Visit note: food-court operator, city centre.

They want meals carried from the kitchens to nearby offices and flats, along footpaths and through lobbies and lifts, without a rider. They need a four-wheeled, self-driving sidewalk delivery robot with a closed food bin under a powered lid. Volume is 100 a year.

What they need:
- Carry 15 kg, in at least 25 litres with the lid shut.
- At most 700 mm long, 600 mm wide and 800 mm high, however it is driving. At most 60 kg empty.
- Turn on the spot inside an 800 mm circle, and move off sideways in a lift lobby without turning the body.
- Travel at 2 m/s. Laden, climb and hold on a 10° ramp and cross 20 mm door sills. Drive two hours on a charge.
- Laden, hit an unseen 100 mm kerb at 1 m/s without breaking wheel or steering. Take a 500 N push on its lower front or rear edge.
- Work in sun and rain at up to 40 °C, IP54.
- The lid opens by itself for the recipient, and stops and lifts again if fingers are caught. Shut, it resists a 400 N pull at its edge.
- With a flat battery, staff must still be able to open the bin and push the robot aside.

Their navigation software is tied to one lidar, so that is given: 84 mm across, 100 mm high, three M5 threads in its foot at quarter-turn spacing on a 52 mm circle, 12 V. It needs a clear view all round while the robot drives.

Our side is the usual set-up for a robot builder: own assembly, machining, sheet-metal and welding shop, and outside suppliers for casting, plastic and rubber moulding, forming, extrusion, printing, surface finishing, cable sets and circuit boards.

**Design reasoning**

**What the footpath asks**

1. *Loads.* I size for 60 kg plus 15 kg, which is 184 N on each wheel. Uphill at 10° with 3% rolling resistance the robot needs 150 N, or 150 × 0.088 / 4 = 3.3 N·m per wheel. Holding there takes 2.8 N·m. A 20 mm sill has a lever of √(88² − 68²) = 56 mm, so a wheel that lifts its own share needs 10.3 N·m for a moment.

**Moving sideways**

2. *Four steered, driven wheels, ±90°.* Skid steering, or two driven wheels with castors, turns on the spot but can't move off sideways. Roller wheels could, but their small rollers would meet every sill and all the wet grit. The steering axes stand 334 mm apart across and 414 mm lengthwise. Turned tyres reach about 257 mm from the middle, so they set the greatest width, not the covers.

3. *Motor in the hub.* The bay wall is only 103 mm from the steering axis. A 68 mm motor and gearbox inboard of the suspension, which already reaches about 81 mm, would need 149 mm. A direct-drive hub motor gives 5.5 N·m, 15 N·m peak, inside a 176 mm tyre. Its spring-applied brake holds 8 N·m.

4. *Steering drive beside the axis.* The axis passes through the tyre's centre, so turning on the spot only scrubs the tread: 184 N × 0.8 × 15 mm = 2.2 N·m. A servo of 0.25 N·m, a 10:1 gearbox and gears of 20 and 80 teeth give about 8 N·m at 80% efficiency. Stacked on top of the shaft, this drive would end at 356 mm, above the body's underside at 342. Offset by 50 mm, it ends at 338 and leaves the shaft hollow. The 16 mm bore passes the wheel cable with its 13 mm plug. A loose coil of about half a metre takes the ±90°, so no slip ring is needed.

5. *One crossed-roller bearing per corner.* I estimate 250 N·m of tilt for the kerb at 1 m/s. Two ball bearings 30 mm apart would each see 8.3 kN and need far more height. The 50 x 80 x 13 bearing carries about 20.9 kN × 32 mm = 670 N·m of tilt alone, which leaves room for the radial load of the same blow. The main plate around it is 6 mm of 7075, with an estimated 240 MPa in that crash.

6. *Short suspension.* On a rigid chassis one wheel in four would hang over uneven paving. Two pairs of 55 mm links keep each wheel upright, with 14 mm of bump and 6 mm of droop. The spring carries 96 N with the links level and adds 12 N/mm. At the mass limit, with about 15 kg unsprung, it sinks some 4 mm.

**A bin between lidar and battery**

7. *Layers.* The battery hangs between the wheels, from 95 to 168 mm above ground. On top of the plate's middle it would sit 127 mm higher and cover the computer's hatch and fan. Six pillars carry a welded upper frame: floor plate, four posts, roof plate and latch post. Apart from the chins and the lid, the covers carry only themselves and small fittings such as lamps and cameras. If just the end pillars bore the 15 kg, the floor plate would see at most 147 N × 470 mm / 4; over its narrowest section, 102 x 5 mm beside the hatch, that is about 41 MPa.

8. *Only the rear roof opens.* Hinging the whole roof would swing the lidar and its cable. The lid hinges behind the lidar and opens at the rear. It weighs about 1.8 kg at 210 mm, or 3.7 N·m. The 200 N actuator has about 32 mm of lever at its shortest, or 6.4 N·m, and its self-locking screw holds the lid at any angle.

9. *Fingers.* Lowering current is limited to about 42 N at the actuator. With the lid's weight that makes 42 × 0.032 + 3.7 = 5.0 N·m, about 13 N at the rear edge. Some 30 mm from the hinge the same torque would press with 170 N, so a safety edge switching at 20 N runs along that seam. It blocks the lowering directly; the controller then lifts the lid.

10. *Latch.* A servo turns a steel claw over a roller to dead centre, where pull on the lid can't turn it back. A key behind a rubber cap throws the same claw without power; the actuator's slip clutch, set at 250 N, then lets a hand lift the lid. That takes up to (250 × 0.055 + 3.7) / 0.4 = 44 N, and bare fingers would get only about 3 mm under the rear edge before they met the seal. So a folded aluminium grip, 88 mm wide, stands out from the lid's rear wall. Two M5 screws tie it through that wall to the latch's striker, so that a pull on it goes to the claw and not into the cover.

11. *Dead robot.* The brakes close without current. A separate 12 Wh battery lifts all four (48 W) for 15 minutes while a key is held. Wheels left turned would first have to be forced straight against the 40:1 steering drive, so at 5% charge, or 25 Wh, the controller parks the robot with its wheels straight.

12. *Power.* Electronics and open brakes take about 110 W, driving at 2 m/s about 75 W. With losses, 500 Wh lasts about 2.5 hours. Each of the four drivers is limited to 13 A, which with the converters makes 56 A; the battery gives 60 A for 10 s.

**Making 100 a year**

- *Large covers:* ASA, vacuum-formed, routed and painted. Injection tools of this size aren't justified at 100 a year. Forming asks for leaning walls, rounded creases and one direction of draw. The bin is formed ABS.
- *Pedestal, chins, face carrier, bulkheads:* sintered PA12, for bosses, gutters and light boxes that a formed sheet can't have.
- *Face, roof panel, windows:* laser-cut acrylic.
- *Plates, brackets, bay:* laser-cut aluminium; the folded ones are 5052, with inside radii to suit.
- *Steering arms, gear cases, hinges:* milled 6061. *Steering shafts:* turned 7075, hard anodised for the seal's lip. *Axles and gears:* 42CrMo4.
- *Tyres:* rubber moulded onto the finished rims, with straight sipes so that the mould has two halves.
- *Bought:* motors, brakes, bearings, dampers, actuator, lock, battery, sensors, drivers.

**Assembly and service**

1. Fit bearings, posts and bay to the main plate.
2. Build each wheel with its arm and shaft, and push the shaft up through its bearing. Add gear, locknut, gear case and encoder.
3. Fit drivers, power board and cables, then base covers, skirts and chins.
4. Build the upper frame with latch, actuator, bin, hood, lid and lidar. Raise the body shell round it from below.
5. Set the body on the base and plug in its two leads through the hatch in the bin's floor. The fuses are reached there too.
6. Raise the battery on its belly cover; it plugs itself in.

A wheel comes off with its lead, which unplugs at the steering leg.

**Check against the brief**

- *15 kg:* the floor plate holds it, at most about 41 of 240 MPa. The bin's 2 mm ABS floor spans windows of up to 140 x 158 mm in that plate; its stress and sag there are still to be worked out. *25 litres:* met, about 28, of which 20 lie below the bin's rim.
- *Size:* met. 621 mm long over the stop button, about 515 wide with wheels turned (480 over the skirts), 711 high.
- *60 kg:* met on paper. The working figure is 45 kg, but adding up the pieces gives about 51. Weigh the first one.
- *800 mm circle:* met, 720 over the corner lamps. *Sideways:* met, ±90°.
- *2 m/s:* met, free speed is 3 m/s, and the level takes only 22 N × 0.088 / 4 = 0.5 N·m per wheel. *10° ramp:* met, 3.3 of 5.5 N·m driving and 2.8 of 8 N·m holding.
- *20 mm sill:* 10.3 of 15 N·m; to be tested.
- *Two hours:* about 2.4 by estimate, down to the 5% at which it parks; to be tested.
- *Kerb at 1 m/s:* bearing (250 of 670 N·m) and main plate (240 of about 470 MPa) hold by estimate. A blow 25 mm off the tyre's middle would also turn the steering with 250 / 0.142 × 0.025 = 44 N·m, against the drive's peak of 20. Its gearbox, the axle, leg and links must be calculated for this before release; then to be tested. At the full 2 m/s a kerb is a crash that the sensors must prevent.
- *500 N push:* about 1.6 kN, of some 8 kN proof load, on each of a bumper post's two M5 screws; the printed chin is to be tested.
- *IP54, 40 °C:* to be tested. The bin has no drain and is wiped out. How hot the closed covers get inside, in full sun, needs a heat balance first.
- *Caught fingers:* to be tested.
- *400 N pull:* about 135 of 210 MPa in the claw, with the seal's push added. At the end of the grip it makes about 46 of 160 MPa in the grip and 1.6 kN on each of its two screws. The whole lid is to be tested.
- *Flat battery:* to be tested. Key and slip clutch free the lid, and up to 44 N at its grip lifts it. A second key lifts the brakes; with the wheels parked straight, rolling the laden robot on the level takes about 66 × 9.81 × 0.03 = 19 N, plus the motors' drag. After a sudden failure the wheels may still stand turned, and must first be forced straight against the 40:1 steering drive. Whether a hand can do that isn't shown; if not, the drive needs a release. There are no lifting grips; at 51 kg it should be rolled, not lifted.
- *Lidar:* met for the level view, on three M5 screws above the roof. Towards the rear, seen from the middle of the lidar's window, the roof's own edge hides beams that point more than 7.2° down. Whether the navigation can do without them must be asked of the operator. The bar on the lid is only 12 mm high and stays below that line; at 40 mm it would hide all beams from 3.3° down. The open lid hides the view behind, but only while the robot stands.

One more trade-off: the two leads must be unplugged before the body is lifted.

design.py (build123d, millimetres) builds the pieces and their assembly, and ends with product, the parts list, where each made piece names the folder of its shop programs. Its other words: bodies: what moves as one, the first standing still; joins: how the copies of a body hold; joints: a tree, each at 0 in the pose drawn; stops: copies that meet at the end of a range; loops: pins that close a linkage; couples: gears, screws, belts and cables; followers: pushed along until they touch; rolls: how it runs on the floor; springs: their two ends; cables: drawn only; order: each copy with the way it comes from, and how far; show: about six seconds of the product at work; along: threaded on before the wire is fixed; limbs: a latch, tab or flap that bends as part of its piece; carries: the load of its use; yearly: how many are made in a year; spec: the ratings, loads, sizes and flows of such a product; drives: what moves each axis; tools: tool points with their payload. Part 1 of 5:

FILE: design.py
"""A delivery robot with four steered hub wheels, a powered lid and a lidar. The front is -y."""
import math
from functools import cache

from build123d import *

# ---------------------------------------------------------------- skin
HALF_W, HALF_L = 232, 300
WALL, DRAFT, FORM_PLAY = 3, 1, 0.5  # the play is left beside the free face of a formed sheet
BASE_Z, BASE_SHOULDER_Z, DECK_Z, BASE_FLARE, DECK_INSET, BASE_R, DECK_R = 207, 301, 314, 2, 24, 58, 44
WAIST_INSET, WAIST_R, LIP_INSET, WAIST_TOP, LIP_T = 32, 40, 18, 340.5, 2.6
BODY_Z, BAND_Z, SEAM_Z, BAND_INSET, BODY_R, FLOOR_INSET, FLOOR_R = 342, 376, 497, 2, 66, 18, 50
SEAM_GAP, ROOF_Z, ROOF_HALF_W, ROOF_FRONT, ROOF_REAR, ROOF_R = 1.5, 572, 168, -221, 251, 54
SHELL_TOP_Z, BOND_LINE = ROOF_Z - WALL, 0.1  # adhesive lies between hood and roof panel
LID_SEAM_Y, TONGUE_Y, TONGUE_HALF_W, TONGUE_ROOT = -60, -93, 116, 134
RIB_X, RIB_TOP_W, RIB_FOOT_W, RIB_H, RIB_FRONT, RIB_RAMP = 101, 26, 48, 12, -78, 18
MID_RIB_Y, MID_RIB_W, MID_RIB_H = (-52, 48), 16, 2.5
BAR_HALF_W, BAR_Y, BAR_FACE_Z, BAR_CREST, BAR_REAR = 143, 135, 579, (145, 584), 228  # below the lidar's line to the roof's rear edge
FACE_Z, FACE_W, FACE_H, FACE_R = 438, 324, 106, 30
EYE_X, EYE_W, EYE_H, PORT_D = 129, 34, 90, 31
LAMP_W, LAMP_H, LAMP_OUT, LAMP_SCREW_PITCH = 20, 68, 8, 40
RECESS_Y, RECESS_Z, RECESS_L, RECESS_H, RECESS_R, RECESS_DEPTH = 5, 438, 264, 80, 14, 5
SIDE_CAMERA_Y, BEZEL_D = -219, 28
SLOT_Z, SLOT_W, SLOT_H = 326, 72, 14
PEDESTAL_HALF_W, PEDESTAL_FRONT, PEDESTAL_REAR, PEDESTAL_Z, PEDESTAL_R = 61, -292, -178, 613, 12
LIGHT_W, LIGHT_H, LIGHT_Z, PANE_Z, PANE_T = 104, 12, 572, 509, 2
LIDAR_Y, LIDAR_D, LIDAR_Z, LIDAR_BAND_Z, LIDAR_CAP_Z, LIDAR_HEAD_D, LIDAR_HEAD_Z, TOP_Z = -243, 84, 600, 669, 681, 76, 700, 711
LIDAR_CAP_BLEND, LIDAR_SEAM_Z, LIDAR_SEAM_W, PEDESTAL_BLEND = 5, 698, 1.2, 2
CHIN_Z, CHIN_TOP_HALF_W, CHIN_HALF_W, CHIN_TUCK, GROOVE_L, GROOVE_W = 185, 137, 80, 5, 154, 8
SKIRT_X, SKIRT_Z, SKIRT_HALF_L, SKIRT_LOW_HALF_L, SKIRT_RETURN_X = 240, 115, 163, 124, 226
SKIRT_TAB_Z, SKIRT_TAB_X, SKIRT_TAB_HALF_L, SKIRT_INNER_X, SKIRT_WALL = 320, 226, (98, 80), 212, 2.5
SKIRT_DRAFT, SKIRT_EDGE_R, SKIRT_VENT_W, SKIRT_LAND = 3, 3.5, 2.5, 10
SKIRT_VENTS = [((235, 28), (230, 10)), ((235, 44), (230, 26))]  # the ends of each slot: x, and how far up the end wall
SKIRT_BRACKET_L, SKIRT_SCREW_X, SKIRT_SCREW_PITCH = 100, 198, 60
HINGE_Y, HINGE_Z, HINGE_R, HINGE_X, KNUCKLE_W = -101, 582, 9, 76, 24
BARREL_GROOVE, BARREL_PITCH, BARREL_ARC, BARREL_SAW_D = (0.8, 0.5), 4, (65, 165), 16
BUMPER_X, BUMPER_Y, BUMPER_Z, BUMPER_W, BUMPER_T, BUMPER_SCREW_Z, BUMPER_SCREW_PITCH = 58, 271, 153, 66, 10, 163, 50

# ---------------------------------------------------------------- wheel; u runs outward along the axle, v across it
STEER_X, STEER_Y, SPIN_ANGLE = 167, 207, 51
TYRE_R, TYRE_HALF_W, TYRE_SHOULDER, NOTCHES = 88, 30, 10, 96
SIPES, SIPE_DEPTH = 48, 1.5  # straight across the tread, to leave a mould of two halves
RIM_R, RIM_HALF_W, CAP_R, CAP_FACE_U, CAP_FACE_R, CAP_SCREW_R, CAP_SEAT_U = 63, 27, 62, 48, 39, 56, 31
MAGNET_R, GAP_R, STATOR_R, STACK_U, SLOTS, POLES = 52, 48, 47.5, (3, 23), 27, 30
RIM_BORE_R, RIM_WALL_U, RIM_BOSS_R, BRAKE_R, BRAKE_SCREW_R = 50, -22, 21, 46.5, 34
HUB_BEARING, HUB_BEARING_U, HUB_SEAL = (17, 35, 10), (-20, 32), (17, 30, 5)  # 6003
CAP_POCKET_R, CAP_POCKET_U = (28, 42), (29, 41)  # it lightens the cap from inside
BRAKE_DISC_T, BRAKE_GAP, LEAD_SLOT, LEAD_SLOT_U, CORE_D = 2.5, 0.2, (12, 7), -2, 2
SHIM, END_FLOAT = (17, 22, 0.5), 0.05  # chosen from 0.2 to 0.8 by gauge: the inboard one sets the brake's gap, the outboard one the float
AXLE_END_U, AXLE_D, AXLE_FLAT, AXLE_BORE, STATOR_SEAT_D, STATOR_FLAT, COLLAR_D = -72, 16, 6.5, 9, 20, 8.5, 24

# ---------------------------------------------------------------- suspension and steering
KNUCKLE_U, SIDE_PLAY, LINK_T, TAPPED_LINK_T, LINK_R, BOSS_R = (-69.8, -43), 0.1, 6, 10, 9, 11
LINK_L, LINK_RISE, CARRIER_V, DROOP, BUMP = 55, 28, 10, 6, 14
LEG_V = CARRIER_V - LINK_L
PIVOT_Z = (TYRE_R - LINK_RISE, TYRE_R + LINK_RISE)
PIN_D, SHOULDER_THREAD, PIVOT_THREAD, PIVOT_D, BUSH_D, BUSH_L, BUSH_FLANGE = 8, 11, 8, 12, 14, 10, 1
CLAMP_T, CLAMP_H, CLAMP_PITCH = 8, 42, (14, 28)
DAMPER_V, DAMPER_Z, DAMPER_LUG_T, EYE_T, EYE_R, SPRING_SEAT, SPRING_D, SPRING_WIRE = 36, (76, 176), 9, 10, 8, 15, 22, 3
KNUCKLE_MID_U = sum(KNUCKLE_U) / 2
DAMPER_LUG_U = KNUCKLE_U[1] - DAMPER_LUG_T
DAMPER_U = DAMPER_LUG_U - EYE_T / 2
YOKE_Z, YOKE_T, YOKE_R, YOKE_V, YOKE_SCREW_V, YOKE_DOWEL_V, CABLE_GROOVE = 192, 15, 28, (-34, 22), (-24, 13), -13, (9, 8)
FLANGE_Z = YOKE_Z + YOKE_T
FLANGE_SCREW_R, FLANGE_THREAD, SPIGOT_D, SPIGOT_L, SHAFT_BORE, SHAFT_TOP_Z, ENCODER_SEAT_D = 21, 13, 26, 3, 16, 288, 22
PLATE_Z, PLATE_T, PLATE_W, PLATE_L, PLATE_R = 216, 6, 450, 586, 51
PLATE_TOP = PLATE_Z + PLATE_T
RING_BEARING, RING_BEARING_Z, STEER_SEAL, STEER_SEAL_Z = (50, 80, 13), 224, (55, 68, 8), 212  # it bears 670 N m of tilt; a kerb at 1 m/s, laden, asks 250
HOUSING_D, HOUSING_SPIGOT_D, HOUSING_SCREW_R, RETAINER_T = 104, 76, 46, 5
RING_TOP, NIP = RING_BEARING_Z + RING_BEARING[2], 0.2  # both rings stand proud of their seats by the nip, so that retainer and gear clamp them
HOUSING_TOP = RING_TOP - NIP
MODULE, GEAR_TEETH, PINION_TEETH, BACKLASH, GEAR_Z, GEAR_W = 1, 80, 20, 0.06, 250, 10
GEAR_BORE, GEAR_HUB_D, GEAR_WEB_Z, GEAR_RECESS_D, KEY, KEY_Z, STOP_R = 28, 55, 258, 74, (8, 7, 16), 245.6, 32  # 60 MPa on the key at 20 N m
PINION_X = -MODULE * (GEAR_TEETH + PINION_TEETH) / 2
CASE_CEILING, CASE_TOP, CASE_WALL, CASE_LOBE, CASE_BORE = 264, 270, 3, 21, 40
CASE_SCREWS = [(x, s * y) for x, y in ((35, 46), (-40, 42)) for s in (1, -1)]
GEARBOX_W, GEARBOX_L, GEARBOX_PITCH, GEARBOX_PILOT, GEARBOX_SHAFT, GEARBOX_RATIO = 42, 36, 31, 22, 8, 10  # 42 mm servo flange
SERVO_D, SERVO_L, ENCODER_D, ENCODER_H, ENCODER_HUB_D, ENCODER_EARS = 56, 32, 42, 11, 29, [(-14, 25), (-14, -25)]
ENCODER_FLAT, SET_SCREW_Z = 10.3, 284
LOCKNUT, LOCKNUT_PITCH, RELIEF, RELIEF_D = (25, 38, 10.5), 1.5, 3, 22.6  # GUK 25, M25 x 1.5, with a nylon ring
PINION_PLAY, PINION_NIP, PINION_WASHER, PINION_THREAD = 0.02, 0.3, (3.2, 12, 1), 9  # the pinion slides on, and stands proud of the shaft's end for its washer to clamp
STEER_RANGE, STOP_RANGE, STOP_PIN_D = 90, 95, 8
PIN_FIT, CABLE_SEAL_L, WHEEL_CABLE_D = 0.02, 10, 6  # a pressed pin's hole is reamed so much under size
GROOVE_Z = YOKE_Z + 3.5
WHEEL_SOCKET_D, WHEEL_SOCKET_L, WHEEL_SOCKET_T, WHEEL_SOCKET_THREAD = 14, 8, 3, 6.5
WHEEL_PLUG_D, WHEEL_PLUG_L, WHEEL_PLUG_U, WHEEL_PLUG_Z = 18, 15, -81, 176
DRIVER_PLUG_D, DRIVER_PLUG_GRIP, DRIVER_PLUG_THREAD, LEG_NOTCH_W, CABLE_SEAL_Z = 13, 16, (12, 10), 14, 271  # the plug passes the leg's notch and the shaft's bore

# ---------------------------------------------------------------- frame, bay and bin
BAY_L, BAY_W, BAY_Z, BAY_FLANGE, SHEET = 310, 208, 96, 20, 2
GASKET_T, GASKET_GAP, GASKET_HOLE = 1.5, 1, 10.5  # foam, squeezed by a third down to the washers that lie in its holes
BAY_TOP, BELLY_TOP = PLATE_Z - GASKET_GAP, BAY_Z - GASKET_GAP
BELLY_OPENING, BELLY, BELLY_T = (274, 140), (298, 184), 3
SHELF_L, SHELF_Z, SHELF_LIP = 250, 172, 24
HATCH, COVER, FAN_X = (236, 120), (266, 148), 55
BATTERY = (270, 110, 73)
PILLAR_D, POST_D = 16, 10
PILLARS = [(168, 0), (-168, 0)] + [(x, y) for x in (-45, 45) for y in (-235, 235)]
SHELL_POSTS = [(x, y) for x in (-187, 187) for y in (-70, 70)] + [(x, y) for x in (-100, 100) for y in (-256, 256)]
DECK_OPENING = (356, 492, 36)
FLOOR_Z, FLOOR_T, FLOOR_W, FLOOR_L = BODY_Z + WALL, 5, 408, 532
FLOOR_TOP = FLOOR_Z + FLOOR_T
FLOOR_SCREWS = [(x, y) for x in (-188, 188) for y in (-130, 130)] + [(x, y) for x in (-70, 70) for y in (-257, 257)]
ROOF_PLATE_Z, ROOF_PLATE_HALF_W, ROOF_PLATE_Y, TUBE = SHELL_TOP_Z - WALL - FLOOR_T, 135, (-216, -104), (20, 2, 0.5)
FRAME_POSTS = [(x, y) for x in (-120, 120) for y in (-196, -142)]
TUB_WALL, TUB_RIM_Z, TUB_HALF_W, TUB_Y, TUB_R, TUB_FLANGE_Y, TUB_GAP = 2, 493, 214, (-98, 257), 30, -103, 4.5
TUB_SCREWS, TUB_HOLE, TUB_WASHER = [(x, y) for x in (-180, 180) for y in (-30, 205)], 7, (5.3, 16, 1.5)
LID_SEAL_INSET, LID_SEAL_W, LID_SEAL_T, WEEP_Z = 2.7, 8.3, 8, 508  # squeezed by 2.5, which is more than trims, frame and frost take from it
LEDGE_INSET, LEDGE_W, LEDGE_T, LEDGE_GAP, SEAL_BUTT = 3.2, 12, 6, 0.5, 0.5  # the two seals are pressed end to end by the butt
EDGE_W, EDGE_T, EDGE_FOOT_Z, EDGE_LEAD_X, EDGE_NOTCH_D = 4, 6, 504, 200, 4
FUSE_HATCH, FUSE_HATCH_Y, FUSE_COVER_LAP = (170, 130), 150, 20
BULKHEAD_T, GUTTER_DROP, GUTTER_REACH, GUTTER_LIP, LEVER_GATE, FLAP_T = 2, 18, 11, 4, (32, 501), 1.5
DRAIN_D, PLATE_DRAINS, BELLY_DRAINS = 8, [(0, -284), (0, 284)], [(-110, -62), (110, 62)]
SERVICE_Z, SERVICE_OPENING, SERVICE_COVER, SERVICE_T, RIVET_NUT = 425, (246, 84), (290, 112), 2, (6, 10)
RISER_D, RISER_SCREW_R, ACCESS_D = 64, 26, 10
LID_PLATE_T, LID_PLATE_HALF_W, LID_PLATE_Y, LID_RANGE = 6, 124, (-80, 222), 85
LID_PLATE_Z = SHELL_TOP_Z - LID_PLATE_T
LEVER_R, LEVER_ANGLE, ACTUATOR_FOOT, STROKE, STROKE_SPARE = 55, -100, (-242, 398), 80, 6.5  # the spare is left when the lid is shut; the stroke's other end stops the open lid
LEVER_W, ACTUATOR_EYE_T = 20, 13
LEVER_PIN = (HINGE_Y + LEVER_R * math.cos(math.radians(LEVER_ANGLE)), HINGE_Z + LEVER_R * math.sin(math.radians(LEVER_ANGLE)))
ACTUATOR_L = math.dist(LEVER_PIN, ACTUATOR_FOOT)
LATCH_Y, LATCH_Z, LATCH_T, CLAW_T, CLAW_REACH, LATCH_RANGE = 267, 480, 4, 4, 19, 45
LATCH_SERVO, CLAW_SLOT_X, CLAW_SLOT_W, COLLAR_W, COLLAR_T, OVERRIDE_HOLE = (30, 58, 22), (-45, 21), 8, 4, 4, 24
LOCK, LOCK_D, LOCK_L, LOCK_CORE_D, LOCK_FLANGE_T, LOCK_SCREW_PITCH, LOCK_RANGE = (40, -30), 19, 24, 12, 7, 28, 90  # its place is taken from the claw's axis
CAM_L, CAM_ANGLE, TAIL_L, TAIL_ANGLE, FINGER_W = 26, 221, 34, -50, 8  # a quarter turn of the key throws the claw 44 degrees
POST_HALF_W, POST_TOP, POST_EAR_X = 33, 10, 62
HALL_X, HALL, MAGNET = 30, (18, 4, 6), (15, 6, 5)  # 29 mT at the switch with the lid latched, 19 with it on its seal, 13 with it 5 high
STRIKER_HALF_W, STRIKER_FOOT_Z = 44, 499
GRIP_X, GRIP_Z, GRIP_FOOT_Z, GRIP_LIP_Z, GRIP_REAR, GRIP_SPACER, GRIP_SPACER_HOLE = 33, 545, 555, 532, 305, (5.3, 10, 5), 10.5
STRIKER_Y, STRIKER_Z, STRIKER_T, STRIKER_HOLE, STRIKER_WASHER_T = 269, 509, 6, 8.5, 1.6  # the wide hole lets the pin be set 1.25 each way
ROLLER, ROLLER_PLAY = (8, 14, 6), 0.2
PANEL_HOLE, PANEL_THREAD = 22.3, 22  # 22 mm panel fittings
PCB_T, SPACER_H, BOARD_HOLE, STRIP_HOLE = 1.6, 6, 3.2, 2.4
STRIP, STRIP_PITCH = (86, 11), 78
POWER_BOARD, CONTROL_BOARD, BODY_BOARD, BOARD_MARGIN = (156, 108), (76, 96), (90, 76), 5
DRIVER, COMPUTER, CONVERTER, MODEM, IMU, RESISTOR = (84, 60, 26), (130, 108, 36), (60, 54, 24), (80, 64, 26), (26, 24, 14), (150, 44, 24)
RESERVE, COUPLER, DRIVER_WHEEL_SOCKET_D, DRIVER_WHEEL_SOCKET_H = (76, 34, 22), (36, 20, 18), 16, 2
CONTACTOR, SPEAKER, FAN, EAR_T, SOCKET, STUD_X = (40, 40, 52), (50, 50, 18), (60, 15), 3, (11, 9, 6), 10
GROMMET_HOLE, TRUNK_HOLE, CLINCH_HOLE, BELLY_CLINCH_HOLE, VENT_D, PANEL_NUT_H, WASHER_T, SEAL_WASHER_T, FOOT_WASHER_T = 20, 30, 5.4, 6.4, 10, 4, 0.8, 1, 1
HINGE_SPACER_HOLE, FOAM_T, WAIST_SEAL_T = 7.5, 2, 2.2
HINGE_PIN_D, HINGE_PIN_L, HINGE_PIN_PLAY, HINGE_SET_SCREW_L, HINGE_BUSH_D, LATCH_BUSH_D, SERVO_SHAFT_D, SERVO_FLAT = 6, 45, 0.03, 6, 8, 10, 8, 3
CAP_THREAD, CLAMP_THREAD, YOKE_THREAD, BUMPER_THREAD, DOWEL_DEPTH, YOKE_COUNTERBORE, YOKE_COUNTERBORE_D, CLAMP_GAP = 10, 12, 18, 13, 10, 6, 11, 0.5
CLIP, CLIP_WALL = (20, 14, 13), 1.5
RISER_BORE, LAMP_LEAD_D, BOARD_CLINCH_HOLE = 36, 8, 4.2
DOCK_FLANGE, DOCK_NOSE, DOCK_Z, DOCK_SCREW_PITCH, LUG_WALL, LUG_Z = (52, 14, 8), (26, 9), 150, 42, 2, (136, 160)
COMPUTER_SOCKET_Z, STRIP_LEAD_X = 12, 25

# ---------------------------------------------------------------- places
UP, DOWN, LEFT, RIGHT, FORE, AFT = (0, 0, 1), (0, 0, -1), (-1, 0, 0), (1, 0, 0), (0, -1, 0), (0, 1, 0)
ABOVE, BELOW = (Align.CENTER, Align.CENTER, Align.MIN), (Align.CENTER, Align.CENTER, Align.MAX)
PITCH = {3: 0.5, 4: 0.7, 5: 0.8, 6: 1, 8: 1.25}
CLEAR = {3: 3.4, 4: 4.5, 5: 5.5, 6: 6.6, 8: 8.4}
HERE, SIDE, HALF_TURN = Location(), Plane.YZ.location, Rot(0, 0, 180)


def at(x, y, z, way=UP):
    """A place whose z axis points out of the work: a screw's head, a hole's mouth."""
    return Plane((x, y, z), z_dir=way).location


def level(points, z, way=UP):
    return [at(x, y, z, way) for x, y in points]


def ring(r, count, start=0):
    return [(r * math.cos(a), r * math.sin(a)) for a in (math.radians(start + 360 * k / count) for k in range(count))]


def grid(dx, dy, x=0, y=0):
    return [(x + i * dx / 2, y + j * dy / 2) for i in (-1, 1) for j in (-1, 1)]


def within(frames, places):
    return [frame * place for frame in frames for place in places]


BODY_LEAN = math.degrees(math.atan2(BAND_INSET, SEAM_Z - BAND_Z))


def body_wall(turn, along, z, half=None):
    """A place on the body's outside, z outward. turn: 0 front, 90 right, 180 rear, 270 left."""
    half = half or (HALF_W if turn % 180 else HALF_L)
    return Rot(0, 0, turn) * Pos(along, (SEAM_Z - z) * math.tan(math.radians(BODY_LEAN)) - half, z) * Rot(90 + BODY_LEAN, 0, 0)


def base_wall(turn, along, z):
    half = HALF_W if turn % 180 else HALF_L
    lean = BASE_FLARE / (BASE_SHOULDER_Z - BASE_Z)
    return Rot(0, 0, turn) * Pos(along, (z - BASE_SHOULDER_Z) * lean - half, z) * Rot(90 - math.degrees(math.atan(lean)), 0, 0)


LID_LEAN = (HALF_L - ROOF_REAR) / (SHELL_TOP_Z - SEAM_Z - SEAM_GAP)


def lid_rear(z, depth=0):
    """How far back the lid's rear wall stands at a height, or a face at a depth under its outside."""
    return HALF_L - (z - SEAM_Z - SEAM_GAP) * LID_LEAN - depth * math.hypot(1, LID_LEAN)


def inside(place, depth=WALL):
    return place * Pos(0, 0, -depth) * Rot(180, 0, 0)


CORNERS = {"front left": (-1, -1), "front right": (1, -1), "rear left": (-1, 1), "rear right": (1, 1)}  # left and right as seen from the front
STEERED = [sx * sy * SPIN_ANGLE for sx, sy in CORNERS.values()]
MOUNTS = [Pos(sx * STEER_X, sy * STEER_Y) * Rot(0, 0, 90 - 90 * sx) for sx, sy in CORNERS.values()]
ARMS = [mount * Rot(0, 0, angle) for mount, angle in zip(MOUNTS, STEERED)]
LEGS = within(ARMS, [SIDE])
HUBS = within(LEGS, [Pos(0, TYRE_R)])
SERVOS = within(MOUNTS, [Pos(PINION_X, 0, CASE_TOP)])
MOTORS = [Pos(servo.position) * Rot(0, 0, 90 * sy) for servo, (_, sy) in zip(SERVOS, CORNERS.values())]
PINIONS = [servo * Rot(0, 0, 180 / PINION_TEETH - angle * GEAR_TEETH / PINION_TEETH) for servo, angle in zip(SERVOS, STEERED)]
PIVOTS = [(v, z) for z in PIVOT_Z for v in (LEG_V, CARRIER_V)]
LINK_EYES = [(0, 0), (LINK_L, 0)]
LINKS = [Pos(LEG_V, z) for z in PIVOT_Z]
LINK_U = (KNUCKLE_U[0] - BUSH_FLANGE - SIDE_PLAY - LINK_T, KNUCKLE_U[1] + BUSH_FLANGE + SIDE_PLAY)
PIVOT_L = LINK_U[1] - LINK_U[0] - LINK_T
WHEEL_SOCKET_SCREWS = [(v, 170) for v in (-11, 11)]
DAMPER_EYES = [(DAMPER_V, z) for z in DAMPER_Z]
DAMPERS = within(ARMS, [Pos(DAMPER_U, DAMPER_V)])
CAP_SCREWS, BRAKE_SCREWS = ring(CAP_SCREW_R, 6, 10), ring(BRAKE_SCREW_R, 3, 90)
CLAMP_SCREWS = grid(*CLAMP_PITCH)
CLAMP_AT = Plane((-AXLE_FLAT, TYRE_R, KNUCKLE_MID_U), x_dir=UP, z_dir=LEFT).location
FLANGE_SCREWS, HOUSING_SCREWS = ring(FLANGE_SCREW_R, 4, 45), ring(HOUSING_SCREW_R, 6, 30)
GEARBOX_SCREWS = grid(GEARBOX_PITCH, GEARBOX_PITCH)
YOKE_SCREWS = [(KNUCKLE_MID_U, v) for v in YOKE_SCREW_V]
YOKE_DOWELS = [(KNUCKLE_MID_U + u, YOKE_DOWEL_V) for u in (-7, 7)]
ENDS = [HERE, HALF_TURN]
BUMPERS = within(ENDS, [Pos(x, -BUMPER_Y) * Rot(90, 0, 0) for x in (-BUMPER_X, BUMPER_X)])
BUMPER_SCREWS = [(s * BUMPER_SCREW_PITCH / 2, BUMPER_SCREW_Z) for s in (-1, 1)]
BUMPER_TOP_SCREWS = [at(x, PLATE_Z, -BUMPER_T / 2, AFT) for x in (-18, 18)]
CHIN_SHELF_Z, CHIN_SCREW_Y = 191, 286
CHIN_SCREWS = [(x + dx, -CHIN_SCREW_Y) for x in (-BUMPER_X, BUMPER_X) for dx in (-11, 11)]
SKIRT_SCREWS = [(SKIRT_SCREW_X, s * SKIRT_SCREW_PITCH / 2) for s in (-1, 1)]
SKIRT_KNEE = (SKIRT_HALF_L, BASE_Z + 6)
SKIRT_RAKE = math.degrees(math.atan2(SKIRT_KNEE[0] - SKIRT_LOW_HALF_L, SKIRT_KNEE[1] - SKIRT_Z))
SKIRT_ENDS = [Pos(0, s * SKIRT_LOW_HALF_L, SKIRT_Z) * Rot(-s * (90 + SKIRT_RAKE), 0, 0) for s in (-1, 1)]
BAY_SCREWS = [(x, s * (BAY_W + BAY_FLANGE) / 2) for x in (-70, 0, 70) for s in (-1, 1)]
BELLY_SCREWS = [(x, s * (BELLY[1] / 2 - 10)) for x in (-135, -45, 45, 135) for s in (-1, 1)]
SHELF_SCREWS = [(x, SHELF_Z + 15) for x in (-100, 100)]
BATTERY_SCREWS, COVER_SCREWS = grid(220, 80), grid(COVER[0] - 14, COVER[1] - 28) + [(0, s * (COVER[1] / 2 - 7)) for s in (-1, 1)]
FAN_SCREWS = grid(50, 50, FAN_X)
COMPUTER_AT, CONTROL_AT = (Pos(x, 0, SHELF_Z + SHEET) * HALF_TURN for x in (48, -74))
COMPUTER_SCREWS = grid(100, 80)
DOCK_AT, DOCK_SCREWS = Pos(-90, (BATTERY[1] + DOCK_NOSE[1]) / 2 + LUG_WALL) * HALF_TURN, [(s * DOCK_SCREW_PITCH / 2, 0) for s in (-1, 1)]
POWER_AT, CONTACTOR_AT, RESISTOR_AT, SPEAKER_AT = (Pos(0, y, PLATE_TOP) * HALF_TURN for y in (170, 248, -200, -254))  # the power board lies under the tub's hatch
DRIVERS = [Pos(sx * 134, sy * 118, PLATE_TOP) * Rot(0, 0, 90 + 90 * sy) for sx, sy in CORNERS.values()]
CONVERTERS = [Pos(x, -146, PLATE_TOP) * HALF_TURN for x in (41, -41)]
IMU_AT, RESERVE_AT, COUPLER_AT = Pos(-160, -40, PLATE_TOP) * HALF_TURN, Pos(201, 0, PLATE_TOP) * Rot(0, 0, -90), Pos(0, 96, PLATE_TOP)
GROMMETS = grid(90, 176)
BODY_BOARD_AT, MODEM_AT = Pos(62, -165, FLOOR_TOP), Pos(-58, -169, FLOOR_TOP)
TRUNK, CABLE_CLIPS = (0, -125), [(0, -60), (0, 50)]
FUSE_COVER = [size + 2 * FUSE_COVER_LAP for size in FUSE_HATCH]
FUSE_SCREWS = [(i * (FUSE_HATCH[0] + FUSE_COVER_LAP) / 2, FUSE_HATCH_Y + j * (FUSE_HATCH[1] + FUSE_COVER_LAP) / 2) for i in (-1, 0, 1) for j in (-1, 1)]
TUB_DRAFT = 2
TUB_FLOOR_Z = FLOOR_TOP + TUB_WALL
FUSE_COVER_Z = TUB_FLOOR_Z + GASKET_GAP
SERVICE_AT = Pos(0, TUB_Y[0] + TUB_WALL + (TUB_RIM_Z - SERVICE_Z) * math.tan(math.radians(TUB_DRAFT)), SERVICE_Z) * Rot(TUB_DRAFT - 90, 0, 0)
SERVICE_SCREWS = grid(SERVICE_COVER[0] - 16, SERVICE_COVER[1] - 32)
FACE_AT = body_wall(0, 0, FACE_Z)
EYES = [(-EYE_X, 0), (EYE_X, 0)]
EYE_DEPTH, CAMERA_DEPTH, CAMERA_SCREWS = 16, 20, grid(28, 28)
LIGHT_AT = Pos(0, PEDESTAL_FRONT, LIGHT_Z) * Rot(90, 0, 0)
LIGHT_DEPTH = 13
STRIP_SCREWS = [(-STRIP_PITCH / 2, 0), (STRIP_PITCH / 2, 0)]
EYE_STRIPS = [Pos(x, 0, -EYE_DEPTH) * Rot(0, 0, 90) for x, _ in EYES]
STRIPS = within([FACE_AT], EYE_STRIPS) + [LIGHT_AT * Pos(0, 0, -LIGHT_DEPTH)]
LAMPS = [Pos(s * (HALF_W - BODY_R), BODY_R - HALF_L) * body_wall(s * 45, 0, FACE_Z, BODY_R) for s in (-1, 1)]
LAMP_SCREWS = [(0, s * LAMP_SCREW_PITCH / 2) for s in (-1, 1)]
RECESSES = [body_wall(90, RECESS_Y, RECESS_Z), body_wall(270, -RECESS_Y, RECESS_Z)]
CAMERAS = [body_wall(90, SIDE_CAMERA_Y, FACE_Z), body_wall(270, -SIDE_CAMERA_Y, FACE_Z), body_wall(180, 0, 415)]
STOP_BUTTON_AT, TAIL_LAMPS = body_wall(180, 80, FACE_Z), [body_wall(180, x, FACE_Z) for x in (-140, 140)]
CHARGE_AT, SWITCH_AT, RELEASE_AT = (base_wall(180, along, 270) for along in (30, -30, -75))
BODY_FITTINGS, BASE_FITTINGS = CAMERAS + TAIL_LAMPS + [STOP_BUTTON_AT], [CHARGE_AT, SWITCH_AT, RELEASE_AT]
SLOT_AT = Pos(0, WAIST_INSET - HALF_L, SLOT_Z) * Rot(90, 0, 0)
DEPTH_SENSOR_Y = -254
DEPTH_SCREWS = [(x, DEPTH_SENSOR_Y) for x in (-22, 22)]
LIDAR_AT = Pos(0, LIDAR_Y)
RISER_SCREWS = ring(RISER_SCREW_R, 4, 180)[:3]
LIDAR_CAP_SCREWS = [Rot(0, 0, a) * at(0, -LIDAR_D / 2 + 1, 691, FORE) for a in (0, 120, 240)]
PEDESTAL_SCREWS = [(x, -209) for x in (-52, 52)]
HINGE_BLOCKS = [SIDE * Pos(0, 0, x) for x in (-HINGE_X - KNUCKLE_W, HINGE_X)]
HINGE_ARMS = [SIDE * Pos(0, 0, x) for x in (0.3 - HINGE_X, HINGE_X - 0.3 - KNUCKLE_W)]
HINGE_FOOT_Z, HINGE_TAIL_Z = 577, LID_PLATE_Z - 7
HINGE_BLOCK_SCREWS = [at(-121, HINGE_FOOT_Z, x, AFT) for x in (6, KNUCKLE_W - 6)]
HINGE_SET_SCREW_SEAT = at(HINGE_Y, ROOF_Z, KNUCKLE_W / 2, FORE)  # out of reach once the block is screwed down
HINGE_ARM_SCREWS = [at(y, HINGE_TAIL_Z, KNUCKLE_W / 2, FORE) for y in (-72, -56)]
BAR_SCREWS = [(x, 170) for x in (-110, 0, 110)]
BRACKET_T, BRACKET_X = 5, ACTUATOR_EYE_T / 2
GRIP_SEATS = [at(x, lid_rear(GRIP_Z), GRIP_Z, (0, 1, LID_LEAN)) for x in (-GRIP_X, GRIP_X)]  # on the outside of the lid's rear wall
LEVER_SCREWS, STRIKER_SCREWS, FOOT_SCREWS = [(30, -72), (30, -48)], [(-12, 210), (12, 210)], [(30, -257), (30, -223)]
ACTUATOR_AT = SIDE * Pos(*ACTUATOR_FOOT) * Rot(0, 0, math.degrees(math.atan2(LEVER_PIN[1] - ACTUATOR_FOOT[1], LEVER_PIN[0] - ACTUATOR_FOOT[0])))
LATCH_AT = Pos(0, LATCH_Y, LATCH_Z) * Rot(90, 0, 0)
LOCK_AT, LOCK_SCREWS = LATCH_AT * Pos(*LOCK), [(0, s * LOCK_SCREW_PITCH / 2) for s in (-1, 1)]
SERVO_SCREWS = grid(20, 24, 0, -28)
LATCH_SCREWS = SERVO_SCREWS + [(LOCK[0] + x, LOCK[1] + y) for x, y in LOCK_SCREWS]
HALL_AT, MAGNET_AT = LATCH_AT * Pos(HALL_X, POST_TOP - HALL[1] / 2, -LATCH_T - HALL[2]), Pos(HALL_X, STRIKER_Y + STRIKER_T / 2, STRIKER_FOOT_Z)
OVERRIDE_AT = body_wall(180, -LOCK[0], LATCH_Z + LOCK[1])
ANTENNAS = [Pos(x, -156, SHELL_TOP_Z - WALL + 0.04) * Rot(180, 0, 0) for x in (-45, 45)]  # pressed on by their tape

# The sockets of boards and drivers: (x, y) of each one's middle.
POWER_SOCKETS = {"battery": (38, -42), "contactor in": (14, -42), "contactor out": (-14, -42), "coil": (-40, -47),
                 "reserve": (-59, 45), "computer": (-47, 45), "release": (-33, 45), "switch": (-20, 44), "trunk": (3, 44), "charge": (21, 44), "control": (39, 44),
                 "converter 12": (-26, 28), "resistor": (-9, 27), "converter 24": (27, 28),
                 **{f"{corner} {name}": (-sx * 70, -sy * y) for corner, (sx, sy) in CORNERS.items() for name, y in (("supply", 30), ("signal", 11))}}
DRIVER_SOCKETS, DRIVER_WHEEL_SOCKET = {"motor": (-22, -23), "encoder": (22, -23), "supply": (-22, 22), "signal": (22, 22)}, (0, -11)
CONTROL_SOCKETS = {"supply": (-14, -38), "computer": (-29, -14), "fan": (-29, 16), "speaker": (-18, 40), "inertial": (4, 40)}
BODY_SOCKETS = {"trunk": (-24, 18), "modem": (-37, -21), "actuator": (-38, -4), "left lamp": (-25, -31), "left eye": (-13, -31), "light bar": (-1, -31), "right eye": (11, -31), "right lamp": (23, -31),
                "tail": (37, -14), "stop": (37, 2), "latch": (-2, 31), "Hall": (14, 31), "edge": (24, 31)}


def ears(size):
    """The two fixing holes of a boxed unit."""
    return [(s * (size[0] / 2 + 5), 0) for s in (-1, 1)]


def sockets(size, count, rows=1):
    """The sockets on top of a boxed unit, along its long edges."""
    return [((k - (count - 1) / 2) * size[0] / count, s * (size[1] / 2 - 8)) for s in (-1, 1)[:rows] for k in range(count)]


def board_holes(size):
    return grid(size[0] - 2 * BOARD_MARGIN, size[1] - 2 * BOARD_MARGIN)


def plan(frames, points):
    """Where points of several frames lie, seen from above."""
    return [((p := (frame * Pos(*point)).position).X, p.Y) for frame in frames for point in points]


UNITS_ON_PLATE = [(DRIVERS, DRIVER), (CONVERTERS, CONVERTER), ([CONTACTOR_AT], CONTACTOR), ([RESISTOR_AT], RESISTOR), ([IMU_AT], IMU), ([SPEAKER_AT], SPEAKER), ([RESERVE_AT], RESERVE), ([COUPLER_AT], COUPLER)]
UNIT_SCREWS = [p for frames, size in UNITS_ON_PLATE for p in plan(frames, ears(size))]
POWER_HOLES = board_holes(POWER_BOARD) + [(0, 0)]
POWER_POSTS, CONTROL_POSTS, BODY_POSTS = ([frame * Pos(*p) for p in holes] for frame, holes in ((POWER_AT, POWER_HOLES), (CONTROL_AT, board_holes(CONTROL_BOARD)), (BODY_BOARD_AT, board_holes(BODY_BOARD))))
BOARD_POSTS = CONTROL_POSTS + BODY_POSTS + POWER_POSTS


# ---------------------------------------------------------------- features
def drill(places, d, depth):
    with Locations(*places):
        Cylinder(d / 2, depth, align=BELOW, mode=Mode.SUBTRACT)


def tap(places, d, depth):
    """A blind tapped hole, with its tap drill three pitches deeper."""
    drill(places, d, depth)
    drill(places, d - PITCH[d], depth + 3 * PITCH[d])


def countersink(places, d):
    """For an ISO 10642 head."""
    with Locations(*places):
        Cone(0, 1.12 * d, 1.12 * d, align=BELOW, mode=Mode.SUBTRACT)


def disc(d, z0, z1, points=((0, 0),), mode=Mode.ADD):
    with Locations(*[(x, y, z0) for x, y in points]):
        Cylinder(d / 2, z1 - z0, align=ABOVE, mode=mode)


def block(x, y, z, mode=Mode.ADD):
    with Locations((sum(x) / 2, sum(y) / 2, sum(z) / 2)):
        Box(abs(x[1] - x[0]), abs(y[1] - y[0]), abs(z[1] - z[0]), mode=mode)


def circles(points, d, mode=Mode.SUBTRACT):
    with Locations(*points):
        Circle(d / 2, mode=mode)


def chamfered(profile):
    """The corners (r, z) of a turned profile; a third number is that corner's chamfer."""
    points = []
    for before, corner, after in zip([profile[-1], *profile], profile, [*profile[1:], profile[0]]):
        p = Vector(corner[:2])
        points += [tuple(p + (Vector(q[:2]) - p).normalized() * corner[2])[:2] for q in (before, after)] if len(corner) > 2 else [corner]
    return points


def outline(corners):
    """A face through corners (x, y); a third number is that corner's radius."""
    with BuildSketch() as sketch:
        Polygon(*[c[:2] for c in corners], align=None)
        for x, y, r in (c for c in corners if len(c) > 2):
            fillet(sketch.vertices().sort_by_distance((x, y, 0))[0], r)
    face = sketch.face()
    return face if face.normal_at().Z > 0 else -face


def turn(profile, mode=Mode.ADD):
    revolve(Plane.XZ * outline(chamfered(profile)), Axis.Z, mode=mode)


def prism(face, z0, z1, plane=Plane.XY, mode=Mode.ADD):
    extrude(plane.offset(z0) * face, z1 - z0, dir=plane.z_dir, mode=mode)


def mirrored(half):
    """Corners of an outline from those of its right half."""
    return half + [(-c[0], *c[1:]) for c in reversed(half)]


def shifted(line, by):
    """A polyline moved to its left."""
    ways = [(Vector(b) - Vector(a)).normalized() for a, b in zip(line, line[1:])]
    lefts = [Vector(-w.Y, w.X) for w in ways]
    return [tuple(Vector(p) + (a + b) * (by / (1 + a.dot(b))))[:2] for p, a, b in zip(line, [lefts[0], *lefts], [*lefts, lefts[-1]])]


def bend_radius(t):
    """The least inside radius of 5052-H32."""
    return t * (1 if t < 3 else 1.25 if t < 6 else 1.5)


def folded(line, t):
    """The section of a bent sheet that lies left of the line."""
    other, r = shifted(line, t), bend_radius(t)
    lefts = [(Vector(b) - Vector(a)).cross(Vector(c) - Vector(b)).Z > 0 for a, b, c in zip(line, line[1:], line[2:])]
    near = [line[0], *[(*p, r + t if left else r) for p, left in zip(line[1:], lefts)], line[-1]]
    far = [other[0], *[(*p, r if left else r + t) for p, left in zip(other[1:], lefts)], other[-1]]
    return outline(near + far[::-1])


def rounded(half_w, front, rear, r):
    return outline(mirrored([(half_w, front, r), (half_w, rear, r)]))


def inset(by, r):
    return HALF_W - by, by - HALF_L, HALF_L - by, r


def hull(rows, blends=()):
    """A solid through rounded rectangles (z, half width, front, rear, corner radius); blends: (z, radius) of its creases."""
    with BuildPart() as part:
        loft([Pos(0, 0, z) * rounded(*size) for z, *size in rows], ruled=True)
        for z, r in blends:
            fillet(part.edges().filter_by(lambda e: abs((e @ 0).Z - z) + abs((e @ 1).Z - z) < 0.01), r)
    return part.part


def gear_outline(teeth):
    """Involute teeth of 20 degrees, the first on +x."""
    pitch, pressure = MODULE * teeth / 2, math.radians(20)
    base, root, tip = pitch * math.cos(pressure), pitch - 1.25 * MODULE, pitch + MODULE
    involute = lambda a: math.tan(a) - a
    half = lambda r: (math.pi * MODULE / 2 - BACKLASH) / (2 * pitch) + involute(pressure) - involute(math.acos(min(base / r, 1)))
    polar = lambda r, a: Vector(r * math.cos(a), r * math.sin(a))
    edges = []
    for k in range(teeth):
        a, b = 2 * math.pi * k / teeth, 2 * math.pi * (k + 1) / teeth
        rise, fall = ([polar(r, a + s * half(r)) for r in (root, pitch, tip)] for s in (-1, 1))
        edges += [Edge.make_three_point_arc(*rise), Edge.make_line(rise[2], fall[2]), Edge.make_three_point_arc(*fall[::-1]), Edge.make_line(fall[0], polar(root, b - half(root)))]
    return Face(Wire(edges))


# ---------------------------------------------------------------- formed shells
def base_form(wall=0, below=0):
    """The base's outside, or with a wall the room inside it."""
    flare = BASE_FLARE * (1 + below / (BASE_SHOULDER_Z - BASE_Z))
    skin = [(flare, BASE_Z - below), (0, BASE_SHOULDER_Z), (-DECK_INSET, DECK_Z), (-HALF_W, DECK_Z)]
    rows = [(z, *inset(-out, r + out - p[0])) for (out, z), p, r in zip(shifted(skin, wall), skin, (BASE_R + flare, BASE_R, DECK_R))]
    return hull(rows, [(rows[1][0], 8 - wall), (rows[2][0], 12 - wall)])


def waist_form(wall=0, above=0):
    top, foot = WAIST_TOP + above, DECK_Z + wall
    lean = math.tan(math.radians(DRAFT))
    return hull([(z, *inset(WAIST_INSET + wall - (z - SLOT_Z) * lean, WAIST_R - wall)) for z in (foot, top)], [(foot, 6 - wall)])


def body_form(wall=0, above=0):
    flare = BAND_INSET * above / (SEAM_Z - BAND_Z)
    skin = [(-HALF_W, BODY_Z), (-FLOOR_INSET, BODY_Z), (-BAND_INSET, BAND_Z), (flare, SEAM_Z + above)]
    rows = [(z, *inset(-out, r + out - p[0])) for (out, z), p, r in zip(shifted(skin, wall)[1:], skin[1:], (FLOOR_R, BODY_R - BAND_INSET, BODY_R + flare))]
    return hull(rows, [(rows[0][0], 8 - wall), (rows[1][0], 8 - wall)])


def shoulder_form(wall=0, below=0):
    """Hood and lid as one: slopes from the seam up to the roof."""
    foot, top = SEAM_Z + SEAM_GAP, SHELL_TOP_Z
    ends = [(HALF_W, ROOF_HALF_W), (HALF_L, -ROOF_FRONT), (HALF_L, ROOF_REAR)]
    rows = []
    for z in (foot - below, top - wall):
        share = (z - foot) / (top - foot)
        w, front, rear = (a + (b - a) * share - wall * math.hypot(1, (a - b) / (top - foot)) for a, b in ends)
        rows.append((z, w, -front, rear, BODY_R + (ROOF_R - BODY_R) * share - 0.8 * wall))
    return hull(rows, [(rows[1][0], 7 - wall)])


def tub_form(wall=0, above=0):
    foot = FLOOR_TOP + wall
    rows = [(z, (TUB_RIM_Z - z) * math.tan(math.radians(TUB_DRAFT)) + wall) for z in (foot, TUB_RIM_Z + above)]
    return hull([(z, TUB_HALF_W - i, TUB_Y[0] + i, TUB_Y[1] - i, TUB_R - wall) for z, i in rows], [(foot, 10 - wall)])


def rib_forms(sunk=0):
    """The two side ribs and the middle rib of the lid; sunk: the hollows under them."""
    ribs = [(s * RIB_X, RIB_FOOT_W, RIB_TOP_W, RIB_FRONT, BAR_Y - 1, RIB_RAMP, RIB_H) for s in (-1, 1)] + [(0, MID_RIB_W, 6, *MID_RIB_Y, 8, MID_RIB_H)]
    forms = []
    for x, foot, top, front, rear, ramp, high in ribs:
        side, end = sunk * math.tan(math.atan2(high, (foot - top) / 2) / 2), sunk * math.tan(math.atan2(high, ramp) / 2)
        rows = [(ROOF_Z - sunk, foot / 2 - side, front + end, rear - end, min(8, foot / 3)), (ROOF_Z - sunk + high, top / 2 - side, front + ramp + end, rear - ramp - end, min(6, top / 4))]
        forms.append(Pos(x, 0) * hull(rows))
    return forms


def seam_side(way, gap=SEAM_GAP):
    """All that lies in front of the lid's seam (-1) or behind it (1)."""
    gap, far = way * gap / 2, HALF_L + 20
    _, tip, root, end = shifted([(0, TONGUE_Y), (TONGUE_HALF_W, TONGUE_Y), (TONGUE_ROOT, LID_SEAM_Y), (far, LID_SEAM_Y)], gap)
    return outline(mirrored([(*tip, 18 - gap), (*root, 6 + gap), end, (far, way * far)]))


def hood_side():
    """Hood and roof panel end short of the seam by the safety edge."""
    return seam_side(-1, SEAM_GAP + 2 * EDGE_W)


def deck_opening():
    w, l, r = DECK_OPENING
    return rounded(w / 2, -l / 2, l / 2, r)


def face_outline(gap=0):
    return rounded(FACE_W / 2 + gap, -FACE_H / 2 - gap, FACE_H / 2 + gap, FACE_R + gap)


def recess_outline(by=0):
    return rounded(RECESS_L / 2 + by, -RECESS_H / 2 - by, RECESS_H / 2 + by, RECESS_R + by)


def slot_outline(gap=0):
    return rounded(SLOT_W / 2 + gap, -SLOT_H / 2 - gap, SLOT_H / 2 + gap, SLOT_H / 2 - 1 + gap)


def lidar_opening(by=0):
    half = LIDAR_D / 2 + 2 + by
    return rounded(half, LIDAR_Y - half, LIDAR_Y + half, 12 + by)


def lid_opening():
    return rounded(LID_PLATE_HALF_W + 6, TONGUE_Y, LID_PLATE_Y[1] + 6, 16)


def service_opening():
    """In the front wall of the tub: the way to body board, modem and actuator"""
    w, h = SERVICE_OPENING
    return rounded(w / 2, -h / 2, h / 2, 12)


def fuse_hatch():
    """In the tub's floor and the plate under it: the way to the fuses, and to the two plugs that part body from base"""
    w, l = FUSE_HATCH
    return rounded(w / 2, FUSE_HATCH_Y - l / 2, FUSE_HATCH_Y + l / 2, 12)


def waist_lip():
    return rounded(*inset(LIP_INSET, FLOOR_R))


def tub_flange():
    w, rear = HALF_W - TUB_GAP, HALF_L - TUB_GAP
    return outline(mirrored([(w, TUB_FLANGE_Y, 3), (w, rear, BODY_R - TUB_GAP)]))


def claw_slot(by=0):
    (left, right), y = CLAW_SLOT_X, LATCH_Y - 1 - CLAW_T / 2
    return Pos((left + right) / 2, y) * rounded((right - left) / 2 + by, -CLAW_SLOT_W / 2 - by, CLAW_SLOT_W / 2 + by, 3.5 + by)


@cache
def lid_top_outline():
    with BuildSketch() as sketch:
        add(rounded(ROOF_HALF_W - 1, ROOF_FRONT + 1, ROOF_REAR - 1, ROOF_R - 1))
        add(seam_side(1), mode=Mode.INTERSECT)
        with Locations(*[(s * (HINGE_X - KNUCKLE_W / 2), TONGUE_Y) for s in (-1, 1)]):
            RectangleRounded(KNUCKLE_W + 4, 20, 2, mode=Mode.SUBTRACT)
    return sketch.face()


@cache
def make_base_shell():
    with BuildPart() as part:
        add(base_form())
        add(base_form(WALL, 2), mode=Mode.SUBTRACT)
        prism(deck_opening(), DECK_Z - 10, DECK_Z + 1, mode=Mode.SUBTRACT)
        drill(level(SHELL_POSTS, DECK_Z), CLEAR[4], WALL + 1)
        drill(level(DEPTH_SCREWS, DECK_Z), CLEAR[3], WALL + 1)
        drill(BASE_FITTINGS, PANEL_HOLE, WALL + 1)
    return part.part


@cache
def make_waist_band():
    with BuildPart() as part:
        add(waist_form())
        prism(waist_lip(), WAIST_TOP - LIP_T, WAIST_TOP)
        fillet(part.faces().filter_by(Plane.XY).sort_by(Axis.Z)[1].inner_wires()[0].edges(), 1.2)
        add(waist_form(WALL, 1), mode=Mode.SUBTRACT)
        prism(deck_opening(), DECK_Z - 1, DECK_Z + 10, mode=Mode.SUBTRACT)
        prism(slot_outline(), -WALL - 1, 1, Plane(SLOT_AT), Mode.SUBTRACT)
        drill(level(SHELL_POSTS, DECK_Z + WALL), CLEAR[4], WALL)
        drill(level(DEPTH_SCREWS, DECK_Z + WALL), CLEAR[3], WALL)
    return part.part

@cache
def make_body_shell():
    with BuildPart() as part:
        add(body_form())
        add(body_form(WALL, 2), mode=Mode.SUBTRACT)
        prism(deck_opening(), BODY_Z - 1, BODY_Z + 10, mode=Mode.SUBTRACT)
        prism(face_outline(), -WALL - 1, 1, Plane(FACE_AT), Mode.SUBTRACT)
        for place in RECESSES:
            prism(recess_outline(), -WALL - 1, 1, Plane(place), Mode.SUBTRACT)
        drill(level(FLOOR_SCREWS, FLOOR_Z), CLEAR[4], WALL)
        drill(within(BODY_FITTINGS, [Pos(0, 0, 1)]), PANEL_HOLE, WALL + 2)
        drill(within(LAMPS, level(LAMP_SCREWS, 1)), CLEAR[3], WALL + 2)
        drill(within(LAMPS, [Pos(0, 0, 1)]), LAMP_LEAD_D, WALL + 2)
        drill([OVERRIDE_AT * Pos(0, 0, 1)], OVERRIDE_HOLE, WALL + 2)
    return part.part


LIDAR_LEDGE_Z = 509.5  # takes the sharp lip off the opening under the pedestal
HOOD_SCREWS = plan(HINGE_BLOCKS, [tuple(p.position) for p in HINGE_BLOCK_SCREWS])


@cache
def make_hood():
    with BuildPart() as part:
        add(shoulder_form())
        add(shoulder_form(WALL, 2), mode=Mode.SUBTRACT)
        prism(hood_side(), SEAM_Z, SHELL_TOP_Z - BOND_LINE, mode=Mode.INTERSECT)
        prism(lidar_opening(), LIDAR_LEDGE_Z, ROOF_Z, mode=Mode.SUBTRACT)
        prism(lidar_opening(-2), SEAM_Z, ROOF_Z, mode=Mode.SUBTRACT)
        drill(level(HOOD_SCREWS, SHELL_TOP_Z), HINGE_SPACER_HOLE, WALL)
        drill(level(PEDESTAL_SCREWS, SHELL_TOP_Z), CLEAR[4], WALL)
    return part.part


@cache
def make_lid_shell():
    with BuildPart() as part:
        add(shoulder_form())
        add(shoulder_form(WALL, 2), mode=Mode.SUBTRACT)
        split(bisect_by=Plane.XZ.offset(-LID_SEAM_Y - SEAM_GAP / 2), keep=Keep.BOTTOM)
        prism(lid_opening(), SHELL_TOP_Z - 10, ROOF_Z, mode=Mode.SUBTRACT)
        drill(within(GRIP_SEATS, [Pos(0, 0, 1)]), GRIP_SPACER_HOLE, WALL + 2)
    return part.part


@cache
def make_lid_top():
    with BuildPart() as part:
        prism(lid_top_outline(), SHELL_TOP_Z, ROOF_Z)
        add(rib_forms())
        add(rib_forms(WALL), mode=Mode.SUBTRACT)
        drill(level(BAR_SCREWS, ROOF_Z), 4, WALL)
    return part.part


@cache
def make_cargo_tub():
    with BuildPart() as part:
        add(tub_form())
        prism(tub_flange(), TUB_RIM_Z - TUB_WALL, TUB_RIM_Z)
        fillet(part.faces().filter_by(Plane.XY).sort_by(Axis.Z)[1].inner_wires()[0].edges(), 2)
        add(tub_form(TUB_WALL, 1), mode=Mode.SUBTRACT)
        prism(service_opening(), -TUB_WALL - 1, 1, Plane(SERVICE_AT), Mode.SUBTRACT)
        drill(within([SERVICE_AT], level(SERVICE_SCREWS, 1)), RIVET_NUT[0], TUB_WALL + 2)
        prism(claw_slot(), TUB_RIM_Z - TUB_WALL, TUB_RIM_Z, mode=Mode.SUBTRACT)
        prism(fuse_hatch(), FLOOR_TOP, TUB_FLOOR_Z, mode=Mode.SUBTRACT)
        drill(level(TUB_SCREWS + FUSE_SCREWS, TUB_FLOOR_Z), TUB_HOLE, TUB_WALL)
    return part.part


SKIRT_STEP, SKIRT_SHOULDER = (HALF_W + BASE_FLARE + FORM_PLAY, BASE_Z - FORM_PLAY), (HALF_W + FORM_PLAY, BASE_SHOULDER_Z + FORM_PLAY)
SKIRT_RIM = [(SKIRT_RETURN_X, 0), (SKIRT_RETURN_X, SKIRT_STEP[1]), SKIRT_STEP, (SKIRT_STEP[0], SKIRT_STEP[1] + SKIRT_LAND), (SKIRT_SHOULDER[0], SKIRT_SHOULDER[1] - SKIRT_LAND), SKIRT_SHOULDER,
             (SKIRT_INNER_X, SKIRT_SHOULDER[1] + (SKIRT_SHOULDER[0] - SKIRT_INNER_X) * (DECK_Z - BASE_SHOULDER_Z) / DECK_INSET)]
SKIRT_LEDGE_Z = BASE_SHOULDER_Z - 4
SKIRT_EDGE = [(0, SKIRT_Z), (SKIRT_LOW_HALF_L, SKIRT_Z), SKIRT_KNEE, (SKIRT_HALF_L, SKIRT_LEDGE_Z), (SKIRT_TAB_HALF_L[0], SKIRT_LEDGE_Z), (SKIRT_TAB_HALF_L[1], SKIRT_TAB_Z), (0, SKIRT_TAB_Z)]


def skirt_form(wall=0, beyond=0):
    """The right skirt's outside, or with a wall the room inside it."""
    side = mirrored([(*p, r) for p, r in zip(shifted(SKIRT_EDGE, wall)[1:], (8 - wall, 20 - wall, 8 - wall, 6 + wall, 8 - wall))])
    across = shifted([(SKIRT_X, 0), (SKIRT_X, BASE_SHOULDER_Z + 1), (2 * SKIRT_TAB_X - SKIRT_X, 2 * SKIRT_TAB_Z - BASE_SHOULDER_Z - 1)], wall)
    back = SKIRT_INNER_X - beyond
    with BuildPart() as solid:
        extrude(Plane.YZ.offset(SKIRT_X) * outline(side), back - SKIRT_X, taper=-SKIRT_DRAFT)
        prism(outline([(back - 1, 0), across[0], (*across[1], 8 - wall), across[2], (back - 1, across[2][1])]), -HALF_L, HALF_L, Plane.XZ, Mode.INTERSECT)
        front = [f for f in solid.faces() if f.normal_at().X > 0.5]
        fillet([edge for edge in solid.edges() if sum(any(edge.is_same(other) for other in f.edges()) for f in front) == 1], SKIRT_EDGE_R - wall)
    return solid.part


def skirt_vents(side):
    """The two slots in an end wall of the skirt: 0 front, 1 rear."""
    with BuildSketch() as sketch:
        for ends in SKIRT_VENTS:
            SlotArc(Edge.make_line(*[(x, up * (1 - 2 * side)) for x, up in ends]), SKIRT_VENT_W)
    return sketch.faces()


@cache
def make_side_skirt():
    """The right one; the left is the same, turned."""
    with BuildPart() as part:
        add(skirt_form())
        add(skirt_form(SKIRT_WALL, 1), mode=Mode.SUBTRACT)
        prism(outline([(0, 0), *SKIRT_RIM, (0, SKIRT_RIM[-1][1])]), -HALF_L, HALF_L, Plane.XZ, Mode.SUBTRACT)
        for side, place in enumerate(SKIRT_ENDS):
            for vent in skirt_vents(side):
                prism(vent, -SKIRT_WALL - 1, 2, Plane(place), Mode.SUBTRACT)
    return part.part


# ---------------------------------------------------------------- printed covers
def pedestal_plan(by=0):
    return outline(mirrored([(PEDESTAL_HALF_W + by, PEDESTAL_FRONT - by), (PEDESTAL_HALF_W + by, PEDESTAL_REAR + by, 10 + by)]))


def pedestal_front(by=0):
    return outline(mirrored([(PEDESTAL_HALF_W + by, SEAM_Z - 5), (PEDESTAL_HALF_W + by, PEDESTAL_Z + by, PEDESTAL_R + by)]))


def light_outline(gap=0):
    w, h = LIGHT_W / 2 + gap, LIGHT_H / 2 + gap
    return outline(mirrored([(w, -h, 1), (w, h, 8)]))


def pane_outline(gap=0):
    w = LIGHT_W / 2 + gap
    return outline(mirrored([(w, PANE_Z - LIGHT_Z - gap, 6), (w, -LIGHT_H / 2 - 2 + gap, 1)]))


def strip_seat(place, depth):
    """Bosses, pilot holes and a cable hole behind an LED strip."""
    with Locations(*within([place], [Pos(*p) for p in STRIP_SCREWS])):
        Cylinder(3, depth, align=BELOW)
    drill(within([place], level(STRIP_SCREWS, 0)), 1.7, depth)
    drill([place * Pos(STRIP_LEAD_X, 0)], 8, depth)


@cache
def make_pedestal():
    with BuildPart() as room:
        prism(pedestal_plan(-WALL), SEAM_Z - 5, PEDESTAL_Z)
        prism(pedestal_front(-WALL), -PEDESTAL_REAR, -PEDESTAL_FRONT - 4, Plane.XZ, Mode.INTERSECT)
    with BuildPart() as part:
        prism(pedestal_plan(), SEAM_Z, PEDESTAL_Z)
        prism(pedestal_front(), -PEDESTAL_REAR, -PEDESTAL_FRONT, Plane.XZ, Mode.INTERSECT)
        fillet(part.faces().sort_by(Axis.Y)[0].edges().sort_by(Axis.Z)[1:], PEDESTAL_BLEND)
        add(room.part, mode=Mode.SUBTRACT)
        disc(LIDAR_D + 0.8, LIDAR_Z, TOP_Z, [(0, LIDAR_Y)], Mode.SUBTRACT)
        disc(10, SHELL_TOP_Z - 1, PEDESTAL_Z - 6, PEDESTAL_SCREWS)
        for x, y in PEDESTAL_SCREWS:
            block((x, math.copysign(PEDESTAL_HALF_W - 1, x)), (y - 2, y + 2), (SHELL_TOP_Z - 1, PEDESTAL_Z - 8))
        drill(level(PEDESTAL_SCREWS, SHELL_TOP_Z, DOWN), 2.7, 14)
        prism(light_outline(2), -LIGHT_DEPTH - 2, -1, Plane(LIGHT_AT))
        prism(rounded(STRIP[0] / 2 + 2, -LIGHT_H / 2, LIGHT_H / 2, 2), -LIGHT_DEPTH, 0, Plane(LIGHT_AT), Mode.SUBTRACT)
        prism(light_outline(0.2), -PANE_T, 0, Plane(LIGHT_AT), Mode.SUBTRACT)
        prism(pane_outline(0.2), -PANE_T - 0.5, 0, Plane(LIGHT_AT), Mode.SUBTRACT)
        strip_seat(LIGHT_AT * Pos(0, 0, -LIGHT_DEPTH), 6)
        add(Pos(0, -FORM_PLAY, 0) * shoulder_form(), mode=Mode.SUBTRACT)
        split(bisect_by=Plane.XY.offset(SEAM_Z + 2))
    return part.part
